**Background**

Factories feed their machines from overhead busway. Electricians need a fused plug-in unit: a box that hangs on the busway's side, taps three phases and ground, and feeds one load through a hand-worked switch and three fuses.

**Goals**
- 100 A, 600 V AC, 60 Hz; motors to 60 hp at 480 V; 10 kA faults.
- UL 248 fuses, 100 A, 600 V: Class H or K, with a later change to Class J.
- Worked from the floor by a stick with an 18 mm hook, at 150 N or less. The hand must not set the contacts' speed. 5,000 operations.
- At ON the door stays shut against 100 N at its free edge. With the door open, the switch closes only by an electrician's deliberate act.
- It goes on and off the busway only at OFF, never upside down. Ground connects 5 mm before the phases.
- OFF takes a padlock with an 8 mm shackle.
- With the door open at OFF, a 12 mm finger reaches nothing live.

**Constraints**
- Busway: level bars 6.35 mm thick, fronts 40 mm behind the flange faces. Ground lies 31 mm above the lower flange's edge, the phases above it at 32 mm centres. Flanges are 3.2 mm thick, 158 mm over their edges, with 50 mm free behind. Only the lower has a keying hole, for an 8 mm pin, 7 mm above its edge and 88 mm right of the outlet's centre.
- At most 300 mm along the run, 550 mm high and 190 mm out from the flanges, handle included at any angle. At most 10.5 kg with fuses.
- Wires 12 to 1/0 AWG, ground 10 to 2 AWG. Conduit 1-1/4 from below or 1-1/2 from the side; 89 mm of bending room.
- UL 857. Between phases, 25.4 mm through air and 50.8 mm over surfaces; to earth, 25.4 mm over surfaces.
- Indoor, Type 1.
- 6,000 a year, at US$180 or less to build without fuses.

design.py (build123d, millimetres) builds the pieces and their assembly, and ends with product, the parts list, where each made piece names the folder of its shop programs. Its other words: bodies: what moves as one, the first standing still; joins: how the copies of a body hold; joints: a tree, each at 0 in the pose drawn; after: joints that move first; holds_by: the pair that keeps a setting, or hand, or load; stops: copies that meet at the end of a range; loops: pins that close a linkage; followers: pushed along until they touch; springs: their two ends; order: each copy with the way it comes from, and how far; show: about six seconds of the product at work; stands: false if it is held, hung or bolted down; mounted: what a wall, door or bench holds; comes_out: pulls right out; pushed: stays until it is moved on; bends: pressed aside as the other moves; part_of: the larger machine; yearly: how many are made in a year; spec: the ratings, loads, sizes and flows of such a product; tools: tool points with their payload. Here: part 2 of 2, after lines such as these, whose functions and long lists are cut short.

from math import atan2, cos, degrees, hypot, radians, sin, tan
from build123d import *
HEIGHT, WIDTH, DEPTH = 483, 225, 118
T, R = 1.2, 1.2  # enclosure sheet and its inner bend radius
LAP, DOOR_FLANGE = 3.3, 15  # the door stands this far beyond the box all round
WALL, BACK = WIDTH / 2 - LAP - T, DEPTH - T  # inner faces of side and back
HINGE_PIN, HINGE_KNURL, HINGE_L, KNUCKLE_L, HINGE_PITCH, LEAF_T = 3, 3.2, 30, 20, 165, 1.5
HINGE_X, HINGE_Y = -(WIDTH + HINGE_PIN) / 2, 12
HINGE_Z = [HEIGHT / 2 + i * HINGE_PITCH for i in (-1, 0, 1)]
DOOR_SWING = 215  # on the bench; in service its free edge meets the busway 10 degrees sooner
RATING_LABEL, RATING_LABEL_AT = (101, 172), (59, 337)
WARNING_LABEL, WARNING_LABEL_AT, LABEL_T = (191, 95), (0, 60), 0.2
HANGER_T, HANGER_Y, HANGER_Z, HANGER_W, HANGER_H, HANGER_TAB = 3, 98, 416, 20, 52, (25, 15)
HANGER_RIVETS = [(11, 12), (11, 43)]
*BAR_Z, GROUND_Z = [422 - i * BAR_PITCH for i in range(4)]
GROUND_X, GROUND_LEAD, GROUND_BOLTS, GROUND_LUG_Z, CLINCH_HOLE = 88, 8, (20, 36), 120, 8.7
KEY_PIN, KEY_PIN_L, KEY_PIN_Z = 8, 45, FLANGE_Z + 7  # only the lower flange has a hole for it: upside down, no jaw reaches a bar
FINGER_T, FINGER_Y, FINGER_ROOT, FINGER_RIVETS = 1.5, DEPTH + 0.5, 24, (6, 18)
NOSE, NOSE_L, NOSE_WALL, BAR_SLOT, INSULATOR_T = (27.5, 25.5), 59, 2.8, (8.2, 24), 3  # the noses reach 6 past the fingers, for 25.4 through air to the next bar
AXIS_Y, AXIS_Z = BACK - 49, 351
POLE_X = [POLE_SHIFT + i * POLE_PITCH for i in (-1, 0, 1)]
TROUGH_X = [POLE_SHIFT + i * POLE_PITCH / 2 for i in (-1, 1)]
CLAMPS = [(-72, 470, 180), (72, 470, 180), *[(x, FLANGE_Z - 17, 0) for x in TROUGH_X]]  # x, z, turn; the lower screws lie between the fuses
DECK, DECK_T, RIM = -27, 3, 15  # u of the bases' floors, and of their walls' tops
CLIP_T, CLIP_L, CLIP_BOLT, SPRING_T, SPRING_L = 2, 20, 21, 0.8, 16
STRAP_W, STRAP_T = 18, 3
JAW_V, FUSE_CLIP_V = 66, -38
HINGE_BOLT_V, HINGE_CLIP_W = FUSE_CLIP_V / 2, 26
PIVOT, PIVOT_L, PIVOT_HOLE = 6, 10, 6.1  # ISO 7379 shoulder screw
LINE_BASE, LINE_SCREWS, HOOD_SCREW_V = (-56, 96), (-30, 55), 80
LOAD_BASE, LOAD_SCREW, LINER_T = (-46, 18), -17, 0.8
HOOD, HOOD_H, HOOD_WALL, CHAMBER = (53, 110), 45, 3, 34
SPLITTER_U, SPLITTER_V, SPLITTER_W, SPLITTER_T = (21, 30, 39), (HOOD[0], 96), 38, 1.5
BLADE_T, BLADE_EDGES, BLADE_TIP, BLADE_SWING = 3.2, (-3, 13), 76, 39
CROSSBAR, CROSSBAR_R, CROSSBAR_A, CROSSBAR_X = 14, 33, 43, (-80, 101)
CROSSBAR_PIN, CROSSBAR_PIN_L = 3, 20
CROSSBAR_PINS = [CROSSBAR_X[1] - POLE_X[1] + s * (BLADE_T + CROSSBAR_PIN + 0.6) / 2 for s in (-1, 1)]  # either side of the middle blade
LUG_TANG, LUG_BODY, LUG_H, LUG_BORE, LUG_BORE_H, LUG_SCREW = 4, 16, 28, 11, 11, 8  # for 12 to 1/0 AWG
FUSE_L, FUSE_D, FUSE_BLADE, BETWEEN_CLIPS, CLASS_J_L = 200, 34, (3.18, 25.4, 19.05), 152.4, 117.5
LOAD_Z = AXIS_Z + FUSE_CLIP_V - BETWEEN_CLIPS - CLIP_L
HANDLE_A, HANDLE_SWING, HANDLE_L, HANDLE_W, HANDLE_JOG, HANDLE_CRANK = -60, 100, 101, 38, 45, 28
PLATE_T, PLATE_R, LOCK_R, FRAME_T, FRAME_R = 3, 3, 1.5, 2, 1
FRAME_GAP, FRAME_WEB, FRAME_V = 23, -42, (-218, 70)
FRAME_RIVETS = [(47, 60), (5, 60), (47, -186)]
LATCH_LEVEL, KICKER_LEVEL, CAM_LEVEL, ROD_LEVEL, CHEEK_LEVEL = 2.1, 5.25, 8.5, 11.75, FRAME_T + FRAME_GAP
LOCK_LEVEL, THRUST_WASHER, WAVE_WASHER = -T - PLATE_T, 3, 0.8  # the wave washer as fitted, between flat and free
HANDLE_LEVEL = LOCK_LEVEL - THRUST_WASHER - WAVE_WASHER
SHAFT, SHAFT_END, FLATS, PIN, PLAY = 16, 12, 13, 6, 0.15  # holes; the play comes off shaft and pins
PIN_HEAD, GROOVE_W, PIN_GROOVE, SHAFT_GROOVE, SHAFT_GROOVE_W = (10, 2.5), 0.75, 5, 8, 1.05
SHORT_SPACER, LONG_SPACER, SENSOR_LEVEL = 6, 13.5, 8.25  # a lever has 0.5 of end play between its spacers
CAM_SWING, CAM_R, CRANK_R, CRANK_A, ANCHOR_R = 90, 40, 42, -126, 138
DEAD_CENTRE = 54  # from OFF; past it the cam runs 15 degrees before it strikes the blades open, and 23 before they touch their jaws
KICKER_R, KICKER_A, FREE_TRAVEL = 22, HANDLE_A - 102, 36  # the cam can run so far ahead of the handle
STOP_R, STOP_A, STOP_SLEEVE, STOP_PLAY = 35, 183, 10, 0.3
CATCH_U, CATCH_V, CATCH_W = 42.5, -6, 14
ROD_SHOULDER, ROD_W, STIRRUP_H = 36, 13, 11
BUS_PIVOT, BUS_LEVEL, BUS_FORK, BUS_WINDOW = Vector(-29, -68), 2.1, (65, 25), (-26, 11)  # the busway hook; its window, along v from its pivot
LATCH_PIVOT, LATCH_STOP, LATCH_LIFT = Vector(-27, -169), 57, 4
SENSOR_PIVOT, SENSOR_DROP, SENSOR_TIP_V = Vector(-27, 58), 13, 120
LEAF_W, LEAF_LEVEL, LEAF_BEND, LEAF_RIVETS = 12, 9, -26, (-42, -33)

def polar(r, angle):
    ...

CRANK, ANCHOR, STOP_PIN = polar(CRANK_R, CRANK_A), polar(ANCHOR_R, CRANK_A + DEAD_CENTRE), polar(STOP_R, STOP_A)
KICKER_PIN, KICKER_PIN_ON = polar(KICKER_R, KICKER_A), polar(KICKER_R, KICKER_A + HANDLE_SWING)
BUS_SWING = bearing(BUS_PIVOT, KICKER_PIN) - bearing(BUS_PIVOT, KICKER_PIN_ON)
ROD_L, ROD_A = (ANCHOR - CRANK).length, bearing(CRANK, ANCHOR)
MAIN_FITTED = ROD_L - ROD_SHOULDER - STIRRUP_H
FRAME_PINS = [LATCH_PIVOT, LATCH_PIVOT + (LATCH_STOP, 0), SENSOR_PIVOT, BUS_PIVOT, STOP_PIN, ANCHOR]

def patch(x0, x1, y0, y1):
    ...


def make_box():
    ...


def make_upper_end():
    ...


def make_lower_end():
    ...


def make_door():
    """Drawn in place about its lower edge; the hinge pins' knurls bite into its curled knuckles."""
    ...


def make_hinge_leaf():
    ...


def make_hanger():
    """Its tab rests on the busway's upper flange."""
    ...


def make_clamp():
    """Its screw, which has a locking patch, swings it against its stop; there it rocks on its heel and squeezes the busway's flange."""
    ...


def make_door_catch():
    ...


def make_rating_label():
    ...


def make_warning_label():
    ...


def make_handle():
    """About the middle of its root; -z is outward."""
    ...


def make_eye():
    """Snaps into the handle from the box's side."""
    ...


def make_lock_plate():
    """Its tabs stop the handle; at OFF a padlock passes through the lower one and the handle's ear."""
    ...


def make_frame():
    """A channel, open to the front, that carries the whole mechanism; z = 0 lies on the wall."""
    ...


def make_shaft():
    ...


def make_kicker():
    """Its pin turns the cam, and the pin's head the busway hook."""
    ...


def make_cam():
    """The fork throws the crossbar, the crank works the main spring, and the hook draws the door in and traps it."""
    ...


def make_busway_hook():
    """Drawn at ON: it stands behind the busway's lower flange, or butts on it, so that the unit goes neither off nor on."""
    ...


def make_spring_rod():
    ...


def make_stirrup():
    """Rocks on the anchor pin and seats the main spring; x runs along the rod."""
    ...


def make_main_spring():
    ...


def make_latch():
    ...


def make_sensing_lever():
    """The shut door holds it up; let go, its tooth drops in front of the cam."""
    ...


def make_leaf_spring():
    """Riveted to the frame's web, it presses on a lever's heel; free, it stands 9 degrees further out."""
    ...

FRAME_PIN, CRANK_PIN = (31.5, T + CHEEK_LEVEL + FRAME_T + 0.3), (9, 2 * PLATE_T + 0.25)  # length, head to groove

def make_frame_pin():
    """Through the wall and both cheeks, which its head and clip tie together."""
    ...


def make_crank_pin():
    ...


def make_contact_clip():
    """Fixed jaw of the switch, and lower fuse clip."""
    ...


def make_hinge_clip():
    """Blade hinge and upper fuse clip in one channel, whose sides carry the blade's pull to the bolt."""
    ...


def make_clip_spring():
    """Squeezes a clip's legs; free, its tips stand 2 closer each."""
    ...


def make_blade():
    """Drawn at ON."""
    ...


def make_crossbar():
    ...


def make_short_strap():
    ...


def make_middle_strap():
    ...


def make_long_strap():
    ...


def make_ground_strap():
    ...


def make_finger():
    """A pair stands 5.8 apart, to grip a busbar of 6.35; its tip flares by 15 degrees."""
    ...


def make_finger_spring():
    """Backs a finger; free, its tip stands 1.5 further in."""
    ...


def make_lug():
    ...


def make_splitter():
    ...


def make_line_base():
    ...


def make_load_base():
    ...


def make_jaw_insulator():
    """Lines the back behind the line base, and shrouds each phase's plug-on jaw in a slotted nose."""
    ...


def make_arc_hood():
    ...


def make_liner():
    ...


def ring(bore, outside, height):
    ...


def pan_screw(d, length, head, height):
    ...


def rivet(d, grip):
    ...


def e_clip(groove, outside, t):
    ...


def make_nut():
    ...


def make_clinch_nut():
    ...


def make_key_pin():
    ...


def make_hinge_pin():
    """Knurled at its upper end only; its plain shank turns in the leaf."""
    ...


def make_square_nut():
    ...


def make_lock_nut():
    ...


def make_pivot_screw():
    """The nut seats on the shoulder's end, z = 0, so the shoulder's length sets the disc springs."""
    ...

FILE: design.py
def make_set_screw():
    with BuildPart() as screw:
        with BuildSketch():
            Circle(LUG_SCREW / 2)
        extrude(amount=-20)
        chamfer(screw.edges().sort_by(Axis.Z)[0], 1.25)
        with BuildSketch():
            RegularPolygon(4 / 2, 6, major_radius=False)
        extrude(amount=-5, mode=Mode.SUBTRACT)
    return screw.part


PIVOT_DISCS = 5  # stacked alternately under each pivot screw's head
PIVOT_WASHER, BOLT_WASHER = (PIVOT_L - BLADE_T - 2 * CLIP_T) / PIVOT_DISCS, 1.5  # disc springs, as pressed


def make_pivot_washer():
    with BuildPart() as washer:
        with BuildSketch(Plane.XZ):
            Polygon((6.25, 0), (6.25, 0.35), (3.1, PIVOT_WASHER), (3.1, PIVOT_WASHER - 0.35), align=None)
        revolve(axis=Axis.Z)
    return washer.part


def spring_pin(d, length):
    with BuildPart() as pin:
        add(ring(0.6 * d, d, length))
        extrude(patch(-d, 0, -0.18, 0.18), length, mode=Mode.SUBTRACT)
    return pin.part


def make_fuse():
    body = FUSE_L - 2 * FUSE_BLADE[1]
    with BuildPart() as fuse:
        Cylinder(FUSE_D / 2 - 0.5, body, rotation=(90, 0, 0))
        with GridLocations(0, body - 25, 1, 2):
            Cylinder(FUSE_D / 2, 25, rotation=(90, 0, 0))
        Box(FUSE_BLADE[0], FUSE_L, FUSE_BLADE[2])
    return fuse.part


# ---------------------------------------------------------------- places
def front(x, y, z, turn=0):
    """Own z points forward, own y up."""
    return Plane((x, y, z), x_dir=(1, 0, 0), z_dir=(0, -1, 0)).location * Rot(0, 0, turn)


def on_pole(x, u, v, turn=0):
    return front(x, AXIS_Y - u, AXIS_Z + v, turn)


def side(level, at=(0, 0), turn=0):
    """Own x is u, own y is v, own z points inward from the right wall."""
    return Plane((WALL - level, AXIS_Y, AXIS_Z), x_dir=(0, -1, 0), z_dir=(-1, 0, 0)).location * Location(Vector(at), turn)


def spot(place):
    return [round(c, 3) for c in place.position]


FLIP = Rot(180, 0, 0)
LOAD_V = LOAD_Z - AXIS_Z
HANGER_X = (-WALL - T - HANGER_T, WALL + T)
JAWS = [(x, FINGER_Y, z) for x, z in zip(POLE_X, BAR_Z)] + [(GROUND_X, FINGER_Y + GROUND_LEAD, GROUND_Z)]
FINGERS = [Plane((x, y, z + s * STRAP_T / 2), x_dir=(0, 1, 0), z_dir=(s, 0, 0)).location for x, y, z in JAWS for s in (1, -1)]
JAW_GRIP, PIVOT_GRIP = STRAP_T + 2 * (FINGER_T + SPRING_T), BLADE_T + 2 * CLIP_T
BOLTS = [(x, v, top) for v, top in [(JAW_V + CLIP_BOLT, STRAP_T), (LOAD_V - CLIP_BOLT, LUG_TANG), (HINGE_BOLT_V, 0)] for x in POLE_X]
LUGS = [*[on_pole(x, DECK + CLIP_T, LOAD_V - CLIP_BOLT) for x in POLE_X], front(GROUND_X, BACK, GROUND_LUG_Z)]
SEATS = [*[on_pole(x, DECK + CLIP_T + top, v) for x, v, top in BOLTS],
         front(GROUND_X, BACK - LUG_TANG, GROUND_LUG_Z), *[front(GROUND_X, DEPTH + STRAP_T, GROUND_Z + v) * FLIP for v in GROUND_BOLTS]]  # under the bolts' washers
LONG_SEATS, SHORT_SEATS, GROUND_SEATS = SEATS[:6] + SEATS[9:10], SEATS[6:9], SEATS[10:]
ROD_MIDDLE = ROD_LEVEL + PLATE_T / 2
SPRING_SEAT = side(ROD_MIDDLE, CRANK, ROD_A) * Location((ROD_SHOULDER, 0, 0), (0, 90, 0))
CRANK_PINS = [side(CAM_LEVEL, CRANK) * FLIP, side(KICKER_LEVEL, KICKER_PIN) * FLIP]
FRAME_PIN_SEATS = [side(-T, p) * FLIP for p in FRAME_PINS]
HANDLE, HANDLE_SEAT = side(HANDLE_LEVEL - PLATE_T / 2, turn=HANDLE_A), side(HANDLE_LEVEL - PLATE_T - 1.6) * FLIP
CLAMP_SEATS, BAR = [front(x, BACK, z) for x, z, _ in CLAMPS], side(WALL - CROSSBAR_X[1], polar(CROSSBAR_R, CROSSBAR_A), CROSSBAR_A)
BASE_HOLES = [(x, AXIS_Z + v) for x in TROUGH_X for v in LINE_SCREWS] + [(x, LOAD_Z + LOAD_SCREW) for x in TROUGH_X]
ON_WASHER = Location((0, 0, BOLT_WASHER))
DISC_STACK = [Location((0, 0, (i + i % 2) * PIVOT_WASHER), (180 * (i % 2), 0, 0)) for i in range(PIVOT_DISCS)]

if __name__ == "__main__":
    hinge_leaf, hinge_pin, hanger, clamp = make_hinge_leaf(), make_hinge_pin(), make_hanger(), make_clamp()
    finger, finger_spring, contact_clip, hinge_clip, clip_spring = make_finger(), make_finger_spring(), make_contact_clip(), make_hinge_clip(), make_clip_spring()
    blade, splitter, lug, fuse, leaf_spring = make_blade(), make_splitter(), make_lug(), make_fuse(), make_leaf_spring()
    frame_pin, crank_pin, clinch_nut, set_screw, pivot_washer = make_frame_pin(), make_crank_pin(), make_clinch_nut(), make_set_screw(), make_pivot_washer()
    long_screw, short_screw, ground_screw = [pan_screw(6, length, 12, 4.6) for length in (16, 12, 10)]
    line_screw, load_screw, pivot_screw, lock_nut = pan_screw(5, 16, 9.5, 3.7), pan_screw(5, 12, 9.5, 3.7), make_pivot_screw(), make_lock_nut()
    square_nut, hood_screw, bolt_washer, pin_clip = make_square_nut(), pan_screw(4.2, 16, 8, 3.4), ring(6.4, 14, BOLT_WASHER), e_clip(PIN_GROOVE, 11, 0.7)
    hanger_rivet, frame_rivet, leaf_rivet = rivet(4, T + HANGER_T), rivet(4, T + FRAME_T), rivet(3, FRAME_T + SPRING_T)
    jaw_rivet, crossbar_pin, long_spacer, short_spacer = rivet(4, JAW_GRIP), spring_pin(CROSSBAR_PIN, CROSSBAR_PIN_L), ring(6.4, 12, LONG_SPACER), ring(6.4, 12, SHORT_SPACER)
    assembly = Compound(children=[
        front(0, BACK, 0) * make_box(),  # Box-1
        Location((0, 0, LAP + T / 2)) * make_lower_end(),  # Lower end-1
        Location((0, 0, HEIGHT - LAP - T / 2), (0, 180, 0)) * make_upper_end(),  # Upper end-1
        Location((0, 0, 0)) * make_door(),  # Door-1
        Location((WALL - CAM_LEVEL - PLATE_T / 2, 0, AXIS_Z + CATCH_V)) * make_door_catch(),  # Door catch-1
        front(RATING_LABEL_AT[0], 0, RATING_LABEL_AT[1]) * make_rating_label(),  # Rating label-1
        front(WARNING_LABEL_AT[0], 0, WARNING_LABEL_AT[1]) * make_warning_label(),  # Warning label-1
        *[Location((HINGE_X, HINGE_Y, z)) * hinge_leaf for z in HINGE_Z],  # Hinge leaf
        *[Location((HINGE_X, HINGE_Y, z - HINGE_L / 2)) * hinge_pin for z in HINGE_Z],  # Hinge pin
        *[Location((x, HANGER_Y, HANGER_Z), (90, 90, 0)) * hanger for x in HANGER_X],  # Hanger
        *[Location((s * (WALL + T + HANGER_T), HANGER_Y + y, HANGER_Z + z), (0, s * 90, 0)) * hanger_rivet for s in (-1, 1) for y, z in HANGER_RIVETS],  # Hanger rivet
        *[front(x, DEPTH, z, turn) * clamp for x, z, turn in CLAMPS],  # Clamp
        *[seat * ON_WASHER * long_screw for seat in CLAMP_SEATS],  # Clamp screw
        front(GROUND_X, BACK, KEY_PIN_Z) * make_key_pin(),  # Key pin-1
        side(LOCK_LEVEL + PLATE_T / 2) * make_lock_plate(),  # Lock plate-1
        HANDLE * make_handle(),  # Handle-1
        HANDLE * Location((HANDLE_L, 0, PLATE_T / 2 - HANDLE_CRANK)) * make_eye(),  # Eye-1
        side(LOCK_LEVEL) * FLIP * ring(17, 30, THRUST_WASHER),  # Thrust washer-1
        side(HANDLE_LEVEL) * ring(17.2, 24, WAVE_WASHER),  # Wave washer-1
        side(HANDLE_LEVEL - PLATE_T) * FLIP * ring(6.4, 18, 1.6),  # Handle washer-1
        HANDLE_SEAT * ON_WASHER * pan_screw(6, 12, 12, 4.6),  # Handle screw-1
        side(0) * make_frame(),  # Frame-1
        *[side(-T, p) * FLIP * frame_rivet for p in FRAME_RIVETS],  # Frame rivet
        side(0, turn=HANDLE_A) * make_shaft(),  # Shaft-1
        side(CHEEK_LEVEL + FRAME_T) * e_clip(SHAFT_GROOVE, 16, 1),  # Shaft clip-1
        side(ROD_LEVEL) * ring(12.5, 20, 13),  # Shaft spacer-1
        side(KICKER_LEVEL, turn=KICKER_A) * make_kicker(),  # Kicker-1
        side(BUS_LEVEL, BUS_PIVOT, BUS_SWING) * make_busway_hook(),  # Busway hook-1
        side(FRAME_T, STOP_PIN) * ring(PIN, STOP_SLEEVE, 22),  # Stop sleeve-1
        side(CAM_LEVEL) * make_cam(),  # Cam-1
        side(ROD_LEVEL, CRANK, ROD_A) * make_spring_rod(),  # Spring rod-1
        side(ROD_MIDDLE, ANCHOR, ROD_A) * make_stirrup(),  # Stirrup-1
        SPRING_SEAT * make_main_spring(),  # Main spring-1
        side(LATCH_LEVEL, LATCH_PIVOT) * make_latch(),  # Latch-1
        side(SENSOR_LEVEL, SENSOR_PIVOT) * make_sensing_lever(),  # Sensing lever-1
        *[side(LEAF_LEVEL, p) * leaf_spring for p in (LATCH_PIVOT, SENSOR_PIVOT)],  # Leaf spring
        *[side(LEAF_LEVEL, (FRAME_WEB + SPRING_T, p.Y + v)) * Rot(0, 90, 0) * leaf_rivet for p in (LATCH_PIVOT, SENSOR_PIVOT) for v in LEAF_RIVETS],  # Leaf rivet
        *[seat * frame_pin for seat in FRAME_PIN_SEATS],  # Frame pin
        *[seat * crank_pin for seat in CRANK_PINS],  # Crank pin
        *[seat * Location((0, 0, -FRAME_PIN[1] - GROOVE_W)) * pin_clip for seat in FRAME_PIN_SEATS],  # Pin clip
        *[seat * Location((0, 0, -CRANK_PIN[1] - GROOVE_W)) * pin_clip for seat in CRANK_PINS],  # Pin clip
        *[side(CHEEK_LEVEL - LONG_SPACER, p) * long_spacer for p in FRAME_PINS[:4]],  # Long spacer
        *[side(level, p) * short_spacer for level, p in zip((5.2, 5.2, FRAME_T, 5.2), FRAME_PINS)],  # Short spacer
        front(0, BACK, AXIS_Z) * make_jaw_insulator(),  # Jaw insulator-1
        front(0, BACK - INSULATOR_T, AXIS_Z) * make_line_base(),  # Line base-1
        front(0, BACK, LOAD_Z) * make_liner(),  # Liner-1
        front(0, BACK - LINER_T, LOAD_Z) * make_load_base(),  # Load base-1
        *[front(x, BACK - INSULATOR_T - DECK_T, z) * line_screw for x, z in BASE_HOLES[:4]],  # Line screw
        *[front(x, BACK - LINER_T - DECK_T, z) * load_screw for x, z in BASE_HOLES[4:]],  # Load screw
        side(WALL - POLE_X[0]) * make_short_strap(),  # Short strap-1
        side(WALL - POLE_X[1]) * make_middle_strap(),  # Middle strap-1
        side(WALL - POLE_X[2]) * make_long_strap(),  # Long strap-1
        side(WALL - GROUND_X) * make_ground_strap(),  # Ground strap-1
        *[place * finger for place in FINGERS],  # Finger
        *[place * finger_spring for place in FINGERS],  # Finger spring
        *[Location((x, y + a, z + JAW_GRIP / 2)) * jaw_rivet for x, y, z in JAWS for a in FINGER_RIVETS],  # Jaw rivet
        *[on_pole(x, DECK, v, turn) * contact_clip for v, turn in [(JAW_V, 0), (LOAD_V, 180)] for x in POLE_X],  # Contact clip
        *[on_pole(x, DECK, 0) * hinge_clip for x in POLE_X],  # Hinge clip
        *[on_pole(x, DECK, v) * clip_spring for v in (JAW_V, LOAD_V, FUSE_CLIP_V) for x in POLE_X],  # Clip spring
        *[side(WALL - x, turn=-BLADE_SWING) * blade for x in POLE_X],  # Blade
        BAR * make_crossbar(),  # Crossbar-1
        *[BAR * Location((-CROSSBAR_PIN_L / 2, 0, z), (0, 90, 0)) * crossbar_pin for z in CROSSBAR_PINS],  # Crossbar pin
        *[side(WALL - x - PIVOT_GRIP / 2) * pivot_screw for x in POLE_X],  # Pivot screw
        *[side(WALL - x - PIVOT_GRIP / 2) * FLIP * lock_nut for x in POLE_X],  # Lock nut
        *[front(x, DEPTH, z) * FLIP * lock_nut for x, z in BASE_HOLES],  # Lock nut
        *[side(WALL - x + PIVOT_GRIP / 2) * place * pivot_washer for x in POLE_X for place in DISC_STACK],  # Pivot washer
        *[seat * bolt_washer for seat in [*SEATS, *CLAMP_SEATS, HANDLE_SEAT]],  # Bolt washer
        *[seat * ON_WASHER * long_screw for seat in LONG_SEATS],  # Long screw
        *[seat * ON_WASHER * short_screw for seat in SHORT_SEATS],  # Short screw
        *[seat * ON_WASHER * ground_screw for seat in GROUND_SEATS],  # Ground screw
        *[on_pole(x, DECK - DECK_T, v) * FLIP * square_nut for x, v, _ in BOLTS],  # Square nut
        front(GROUND_X, DEPTH, GROUND_LUG_Z) * FLIP * make_nut(),  # Nut-1
        *[front(GROUND_X, BACK, GROUND_Z + v) * clinch_nut for v in GROUND_BOLTS],  # Clinch nut
        *[place * lug for place in LUGS],  # Lug
        *[place * Location((0, -9 - LUG_BODY / 2, LUG_H + 7)) * set_screw for place in LUGS],  # Set screw
        on_pole(0, RIM, 0) * make_arc_hood(),  # Arc hood-1
        *[on_pole(x, u, 0) * splitter for x in POLE_X for u in SPLITTER_U],  # Splitter
        *[on_pole(x, RIM + HOOD_WALL, HOOD_SCREW_V) * hood_screw for x in TROUGH_X],  # Hood screw
        *[on_pole(x, 0, (FUSE_CLIP_V + LOAD_V) / 2) * fuse for x in POLE_X],  # Fuse
    ])


def n(name, *numbers):
    return [f"{name}-{i}" for i in numbers]


def put(copies, way=None, travel=40, **more):
    return {"put": [copies] if isinstance(copies, str) else copies, **({"from": way, "travel": travel} if way else {}), **more}


def group(name, *steps):
    return {"group": name, "steps": list(steps)}


def made(material, finish, *names, **more):
    return {name: {"folder": name.lower().replace(" ", "_"), "material": material, "finish": finish, **more} for name in names}


def hinge(name, moves, at, swing, on="box", **more):
    return {"name": name, "type": "hinge", "on": on, "moves": moves, "at": spot(side(CAM_LEVEL, at)), "axis": LEFT, "range": swing, **more}


LEFT, RIGHT, FORE, AFT, UP, DOWN = [-1, 0, 0], [1, 0, 0], [0, -1, 0], [0, 1, 0], [0, 0, 1], [0, 0, -1]
GREY, DISC = "#b6b9ad paint", {"material": "spring steel 51CrV4", "finish": "phosphated, dark grey"}
STRAPS = ["Short strap", "Middle strap", "Long strap", "Ground strap"]
THREE = (1, 2, 3)

product = {
    "name": "Fusible busway plug-in unit, 100 A, 600 V",
    "yearly": 6000,
    "part_of": "busway",
    "stands": False,
    "mounted": n("Clamp", 1, 2, 3, 4),  # the hangers carry the weight too
    "pieces": {
        **made("steel DC01", GREY, "Box", "Lower end", "Upper end", "Door", "Door catch", "Hanger", "Lock plate"),
        **made("structural steel S355", GREY, "Hinge leaf"),
        **made("steel DC01", "zinc steel", "Frame", "Stirrup", "Splitter"),
        **made("structural steel S355", "#868a78 paint", "Handle"),
        **made("structural steel S355", "zinc steel", "Kicker", "Cam", "Spring rod", "Sensing lever", "Busway hook", "Clamp"),
        **made("structural steel S355", "blackened steel", "Latch"),
        **made("free-cutting steel 11SMnPb30", "zinc steel", "Shaft"),
        **made("bolt steel 23MnB4", "zinc steel", "Frame pin", "Crank pin"),
        **made("spring steel", "blackened steel", "Main spring"),
        **made("stainless spring steel 301", "stainless steel", "Leaf spring", "Clip spring", "Finger spring", flexible=True),
        **made("copper ETP", "silver", "Blade", "Contact clip", "Hinge clip", "Finger"),
        **made("copper ETP", "tin", *STRAPS),
        **made("aluminium 6061-T6", "tin", "Lug"),
        **made("BMC", "#2b2b2b plastic", "Line base", "Load base", "Jaw insulator", "Arc hood"),
        **made("pultruded GRP", "#a3352b plastic", "Crossbar"),
        **made("vulcanised fibre", "#4a4f52 plastic", "Liner"),
        **made("PP", "#f5a742 plastic", "Eye"),
        **made("polyester film", "#f2f1ea plastic", "Rating label", "Warning label"),
        **{name: {"bought": size} for name, size in {
            "Long screw": "ISO7045 M6x16", "Short screw": "ISO7045 M6x12", "Handle screw": "ISO7045 M6x12", "Clamp screw": "ISO7045 M6x16",
            "Line screw": "ISO7045 M5x16", "Load screw": "ISO7045 M5x12", "Ground screw": "ISO7045 M6x10", "Lock nut": "ISO7040 M5",
            "Hood screw": "TAPPING 4.2x16", "Set screw": "ISO4026 M8x20", "Nut": "ISO4032 M6", "Clinch nut": "CLINCH M6",
            "Thrust washer": "ISO7089 M16", "Pin clip": "DIN6799 5", "Shaft clip": "DIN6799 8",
            "Hanger rivet": "RIVET 4x4.2", "Frame rivet": "RIVET 4x3.2", "Leaf rivet": "RIVET 3x2.8", "Jaw rivet": "RIVET 4x7.6"}.items()},
        "Square nut": {"bought": "square nut M6, 13 x 13 x 5", "material": "steel", "finish": "zinc steel", "grams": 5.5,
                       "threads": [{"male": False, "d": 6, "pitch": 1, "from": [0, 0, 0], "to": [0, 0, 5]}]},
        "Handle washer": {"bought": "large washer ISO 7093 M6, 6.4 x 18 x 1.6", "material": "steel", "finish": "zinc steel", "grams": 2.8},
        "Bolt washer": {"bought": "conical spring washer DIN 6796 M6, 6.4 x 14 x 1.5, pressed flat", **DISC, "grams": 1.4},
        "Wave washer": {"bought": "wave spring washer 17 x 24 x 0.25, for 17 mm shaft, 30 N, free height 1.72", **DISC, "grams": 0.4},
        "Pivot washer": {"bought": "disc spring DIN 2093 C, 12.5 x 6.2 x 0.35, 151 N", **DISC, "grams": 0.25},
        "Pivot screw": {"bought": "shoulder screw 6 x 10, M5, ISO 7379, 12.9", "material": "alloy steel 12.9", "finish": "blackened steel", "grams": 5.9,
                        "threads": [{"male": True, "d": 5, "pitch": 0.8, "from": [0, 0, -2.4], "to": [0, 0, -9.5]}]},
        "Crossbar pin": {"bought": "slotted spring pin ISO 8752 3 x 20, heavy duty", "material": "spring steel", "finish": "zinc steel", "grams": 0.7},
        "Hinge pin": {"bought": "knurled pin 3 x 30, straight knurl 3.2 x 4 at one end", "material": "steel", "finish": "zinc steel", "grams": 1.7},
        "Key pin": {"bought": "clevis pin ISO 2341 A 8 x 45, unplated", "material": "cold-heading steel C10C", "finish": GREY, "grams": 21},
        "Stop sleeve": {"bought": "steel spacer sleeve 6 x 10 x 22", "material": "steel", "finish": "zinc steel", "grams": 8.7},
        **{name: {"bought": f"round spacer {size}, nylon", "material": "PA6", "finish": "white plastic", "grams": grams} for name, size, grams in [
            ("Long spacer", "M6 x 13.5, bore 6.4, outside 12", 1.2), ("Short spacer", "M6 x 6, bore 6.4, outside 12", 0.6), ("Shaft spacer", "M12 x 13, bore 12.5, outside 20", 2.8)]},
        "Fuse": {"bought": "cartridge fuse UL 248 Class K, 100 A 600 V, knife blades", "material": "copper", "finish": "#c9b48a plastic", "grams": 280},
    },
    "bodies": {
        "box": [],
        "door": ["Door-1", "Door catch-1", "Rating label-1", "Warning label-1", *n("Hinge pin", *THREE)],
        "latch": ["Latch-1"],
        "sensing lever": ["Sensing lever-1"],
        "handle": ["Handle-1", "Eye-1", "Handle washer-1", "Bolt washer-17", "Handle screw-1", "Shaft-1", "Shaft clip-1", "Kicker-1", "Crank pin-2", "Pin clip-8"],
        "busway hook": ["Busway hook-1"],
        "cam": ["Cam-1", "Crank pin-1", "Pin clip-7"],
        "rod": ["Spring rod-1"],
        "stirrup": ["Stirrup-1"],
        "blades": ["Crossbar-1", *n("Crossbar pin", 1, 2), *n("Blade", *THREE)],
        **{f"fuse {i}": [f"Fuse-{i}"] for i in THREE},
    },
    "joins": [
        *[[c, "Box-1", "weld"] for c in ["Lower end-1", "Upper end-1", "Lock plate-1", "Key pin-1", *n("Hinge leaf", *THREE)]],  # spot and projection welds
        ["Door catch-1", "Door-1", "weld"],
        *[[c, "Door-1", "glue"] for c in ("Rating label-1", "Warning label-1")],
        *[[c, "Door-1", "press"] for c in n("Hinge pin", *THREE)],
        *[[c, "Crossbar-1", "press"] for c in n("Crossbar pin", 1, 2)],
        *[[c, "Box-1", "press"] for c in n("Clinch nut", 1, 2)],
        ["Eye-1", "Handle-1", "snap"],
    ],
    "joints": [
        hinge("switch", "cam", (0, 0), [0, CAM_SWING], holds_by=["Cam-1", "Stop sleeve-1"]),  # only on either stop, by the main spring
        # The handle turns 100 degrees in the frame, between the lock plate's tabs; this joint is its free travel on top of the cam's
        hinge("handle", "handle", (0, 0), [0, FREE_TRAVEL], on="cam", holds_by=["Wave washer-1", "Handle-1"]),
        hinge("blades", "blades", (0, 0), [0, BLADE_SWING], holds_by=["Hinge clip-2", "Blade-2"]),
        hinge("rod", "rod", CRANK, [-130, 10], on="cam"),  # a plain pin, which the loop swings from 0 to -120
        {"name": "spring", "type": "slide", "on": "rod", "moves": "stirrup", "at": spot(side(ROD_MIDDLE, ANCHOR)),
         "axis": list(SPRING_SEAT.z_axis.direction), "range": [-23.5, 1]},
        hinge("busway lock", "busway hook", BUS_PIVOT, [-32, 0.5]),  # a plain pin, which the handle swings from 0 to -31.5
        hinge("latch", "latch", LATCH_PIVOT, [0, LATCH_LIFT]),
        hinge("interlock", "sensing lever", SENSOR_PIVOT, [-SENSOR_DROP, 0]),
        {"name": "door", "type": "hinge", "on": "box", "moves": "door", "at": [HINGE_X, HINGE_Y, HINGE_Z[1]], "axis": DOWN,
         "range": [0, DOOR_SWING], "after": {"latch": LATCH_LIFT}, "holds_by": "hand"},  # at OFF only
        *[{"name": f"fuse {i}", "type": "slide", "on": "box", "moves": f"fuse {i}", "at": spot(on_pole(x, 0, LOAD_V)), "axis": FORE, "range": [0, 30],
           "comes_out": True, "after": {"latch": LATCH_LIFT, "door": 120}, "holds_by": [f"Contact clip-{i + 3}", f"Fuse-{i}"]} for i, x in zip(THREE, POLE_X)],
    ],
    "loops": [{"between": ["stirrup", "box"], "at": spot(side(ROD_MIDDLE, ANCHOR)), "axis": LEFT}],
    "followers": [
        {"joint": "blades", "between": ["Crossbar-1", "Cam-1"], "pushed": True},
        {"joint": "busway lock", "between": ["Busway hook-1", "Crank pin-2"], "pushed": True},
        {"joint": "interlock", "between": ["Sensing lever-1", "Door-1"], "toward": -1},
    ],
    "stops": [
        *[{"joint": "switch", "at": a, "between": ["Cam-1", "Stop sleeve-1"]} for a in (0, CAM_SWING)],
        *[{"joint": "handle", "at": a, "between": ["Crank pin-2", "Cam-1"]} for a in (0, FREE_TRAVEL)],
        *[{"joint": "blades", "at": a, "between": ["Crossbar-1", "Line base-1"]} for a in (0, BLADE_SWING)],
        *[{"joint": "latch", "at": a, "between": ["Latch-1", "Frame pin-2"]} for a in (0, LATCH_LIFT)],
        *[{"joint": "door", "at": a, "between": ["Door-1", "Box-1"]} for a in (0, DOOR_SWING)],
    ],
    "springs": [{"copy": "Main spring-1", "from": ["rod", spot(SPRING_SEAT)], "to": ["stirrup", spot(SPRING_SEAT * Location((0, 0, MAIN_FITTED)))]}],
    "bends": [["Leaf spring-1", "Latch-1"], ["Leaf spring-2", "Sensing lever-1"]],
    "order": [
        put("Box-1"), put(n("Clinch nut", 1, 2), FORE), put("Key pin-1", FORE, 60),
        put("Lower end-1", DOWN), put("Upper end-1", UP), put(n("Hinge leaf", *THREE), LEFT), put("Lock plate-1", RIGHT),
        put("Hanger-1", LEFT), put(n("Hanger rivet", 1, 2), LEFT), put("Hanger-2", RIGHT), put(n("Hanger rivet", 3, 4), RIGHT),
        *[group(STRAPS[j], put(STRAPS[j] + "-1"),
                *[put(f"{name}-{2 * j + i}", way, 10) for name in ("Finger", "Finger spring") for i, way in ((1, UP), (2, DOWN))],
                put(n("Jaw rivet", 2 * j + 1, 2 * j + 2), UP, 12)) for j in range(4)],
        put("@Ground strap", AFT), put(n("Bolt washer", 11, 12), AFT), put(n("Ground screw", 1, 2), AFT),
        put("Lug-4", FORE, 130), put("Bolt washer-10", FORE), put("Long screw-7", FORE), put("Nut-1", AFT),
        put(n("Clamp", 1, 2, 3, 4), AFT), put(n("Bolt washer", 13, 14, 15, 16), FORE), put(n("Clamp screw", 1, 2, 3, 4), FORE),
        # A fixture keeps the main spring squeezed until the anchor pin is in
        group("toggle", put("Cam-1"), put("Kicker-1", RIGHT), put(n("Crank pin", 1, 2), RIGHT), put("Spring rod-1", LEFT), put(n("Pin clip", 7, 8), FORE, 12),
              *[put(c, list(SPRING_SEAT.z_axis.direction), 90) for c in ("Main spring-1", "Stirrup-1")]),
        group("frame", put("Frame-1"), put(n("Leaf spring", 1, 2), FORE, 100), put(n("Leaf rivet", 1, 2, 3, 4), FORE, 100)),
        put("@frame", FORE, 130), put(n("Frame rivet", *THREE), RIGHT), put("Busway hook-1", FORE, 160),
        put("@toggle", path=[[0, -2, 15], [0, -120, 0]]), put("Shaft spacer-1", FORE), put("Shaft-1", RIGHT), put("Shaft clip-1", FORE, 12),
        put("Stop sleeve-1", path=[[0, 0, 20], [0, -100, 0]], turn={"at": spot(side(0)), "axis": RIGHT, "angle": 60}),
        put(["Latch-1", "Sensing lever-1"], FORE, 100),
        *[step for name in ("Short spacer", "Long spacer") for step in (
            put(n(name, 1), FORE, 110), put(n(name, 2), FORE, 60), put(n(name, 3), UP), put(n(name, 4), path=[[0, 0, -60], [0, -35, -25], [0, -75, 0]]))],
        put(n("Frame pin", 1, 2, 3, 4, 5, 6), RIGHT), put(n("Pin clip", 1, 2, 3, 4, 5, 6), FORE, 12),
        put("Thrust washer-1", RIGHT), put("Wave washer-1", RIGHT),
        group("handle", put("Handle-1"), put("Eye-1", LEFT, 10)), put("@handle", RIGHT), *[put(c, RIGHT) for c in ("Handle washer-1", "Bolt washer-17", "Handle screw-1")],
        *[group(f"clip {i}", put(f"Contact clip-{i}"), put(f"Clip spring-{i}", DOWN if i < 4 else UP, 25)) for i in range(1, 7)],
        group("rotor", put("Crossbar-1"), *[put(f"Blade-{i}", LEFT, 150) for i in (3, 2, 1)], put(n("Crossbar pin", 1, 2), list(BAR.x_axis.direction), 25),
              *[step for i in THREE for step in (put(f"Hinge clip-{i}", AFT), put(f"Clip spring-{i + 6}", DOWN, 25),
                                                 *[put(f"Pivot washer-{PIVOT_DISCS * (i - 1) + k + 1}", LEFT, 5) for k in range(PIVOT_DISCS)],
                                                 put(f"Pivot screw-{i}", LEFT, 21), put(f"Lock nut-{i}", RIGHT, 11))]),
        group("switch", put("Line base-1"), put(n("Square nut", 1, 2, 3, 7, 8, 9), AFT), *[put(f"@clip {i}", FORE, 50) for i in THREE], put("@rotor", FORE, 60),
              *[put("@" + s, UP, 120) for s in STRAPS[:3]], put(n("Bolt washer", 1, 2, 3, 7, 8, 9), FORE),
              put(n("Long screw", *THREE) + n("Short screw", *THREE), FORE), put("Jaw insulator-1", AFT, 70)),
        put("@switch", FORE, 180), put(n("Line screw", 1, 2, 3, 4), FORE, 70), put(n("Lock nut", 4, 5, 6, 7), AFT),
        group("hood", put("Arc hood-1"), put(n("Splitter", *range(1, 10)), DOWN, 50)), put("@hood", FORE, 70), put(n("Hood screw", 1, 2), FORE, 50),
        group("load block", put("Load base-1"), put(n("Square nut", 4, 5, 6), AFT), *[put(f"@clip {i}", FORE, 50) for i in (4, 5, 6)],
              put(n("Lug", *THREE), FORE, 50), put(n("Bolt washer", 4, 5, 6), FORE), put(n("Long screw", 4, 5, 6), FORE)),
        put("Liner-1", FORE, 130), put("@load block", FORE, 130), put(n("Load screw", 1, 2), FORE, 70), put(n("Lock nut", 8, 9), AFT),
        put(n("Set screw", 1, 2, 3, 4), FORE),
        put(n("Fuse", *THREE), FORE, 100),
        group("door", put("Door-1"), put("Door catch-1", AFT), put(["Rating label-1", "Warning label-1"], FORE)),
        put("@door", FORE, 50), put(n("Hinge pin", *THREE), UP, 35),  # the latch is lifted as the door goes on
    ],
    "show": [
        {"move": {"handle": FREE_TRAVEL}, "seconds": 0.4}, {"move": {"switch": DEAD_CENTRE}, "seconds": 0.7},
        {"move": {"switch": CAM_SWING, "handle": HANDLE_SWING - CAM_SWING}, "seconds": 0.2},
        {"move": {"handle": 0}, "seconds": 0.5}, {"move": {"switch": DEAD_CENTRE}, "seconds": 0.6}, {"move": {"switch": 0}, "seconds": 0.2},
        {"move": {"latch": LATCH_LIFT}, "seconds": 0.4}, {"move": {"door": 125}, "seconds": 2}, {"move": {"latch": 0}, "seconds": 1},
    ],
    "spec": {
        "size": [266, None, HEIGHT], "grams": 9400, "volts": 600, "amps": 100, "hz": 60, "ka": 10, "watts_lost": 45, "cooling": "AN", "ip": 20,
        "mates": [*[[c, "busway bar 6.35"] for c in n("Finger", 1, 3, 5, 7)], ["Hanger-1", "busway flange 3.2"], ["Clamp-1", "busway flange 3.2"],
                  *[[c, "UL 248 Class H or K clip, 100 A 600 V"] for c in ("Hinge clip-1", "Contact clip-4")], ["Fuse-1", "UL 248 Class K, 100 A 600 V"],
                  ["Lug-1", "wire 12 to 1/0 AWG"], ["Lug-4", "wire 10 to 2 AWG"], ["Lower end-1", "conduit 1-1/4"], ["Box-1", "conduit 1-1/2"]],
        "swap": {"pull": FORE, "grip": "Box-1", "release": "Clamp screw-1", "live": False, "tools": True},  # all four clamp screws free it
        "work": [{"drive": "switch", "by": "arm", "out": "blades", "travel": BLADE_SWING}],
        "loads": [{"joint": "handle", "newtons": 150}],
    },
}
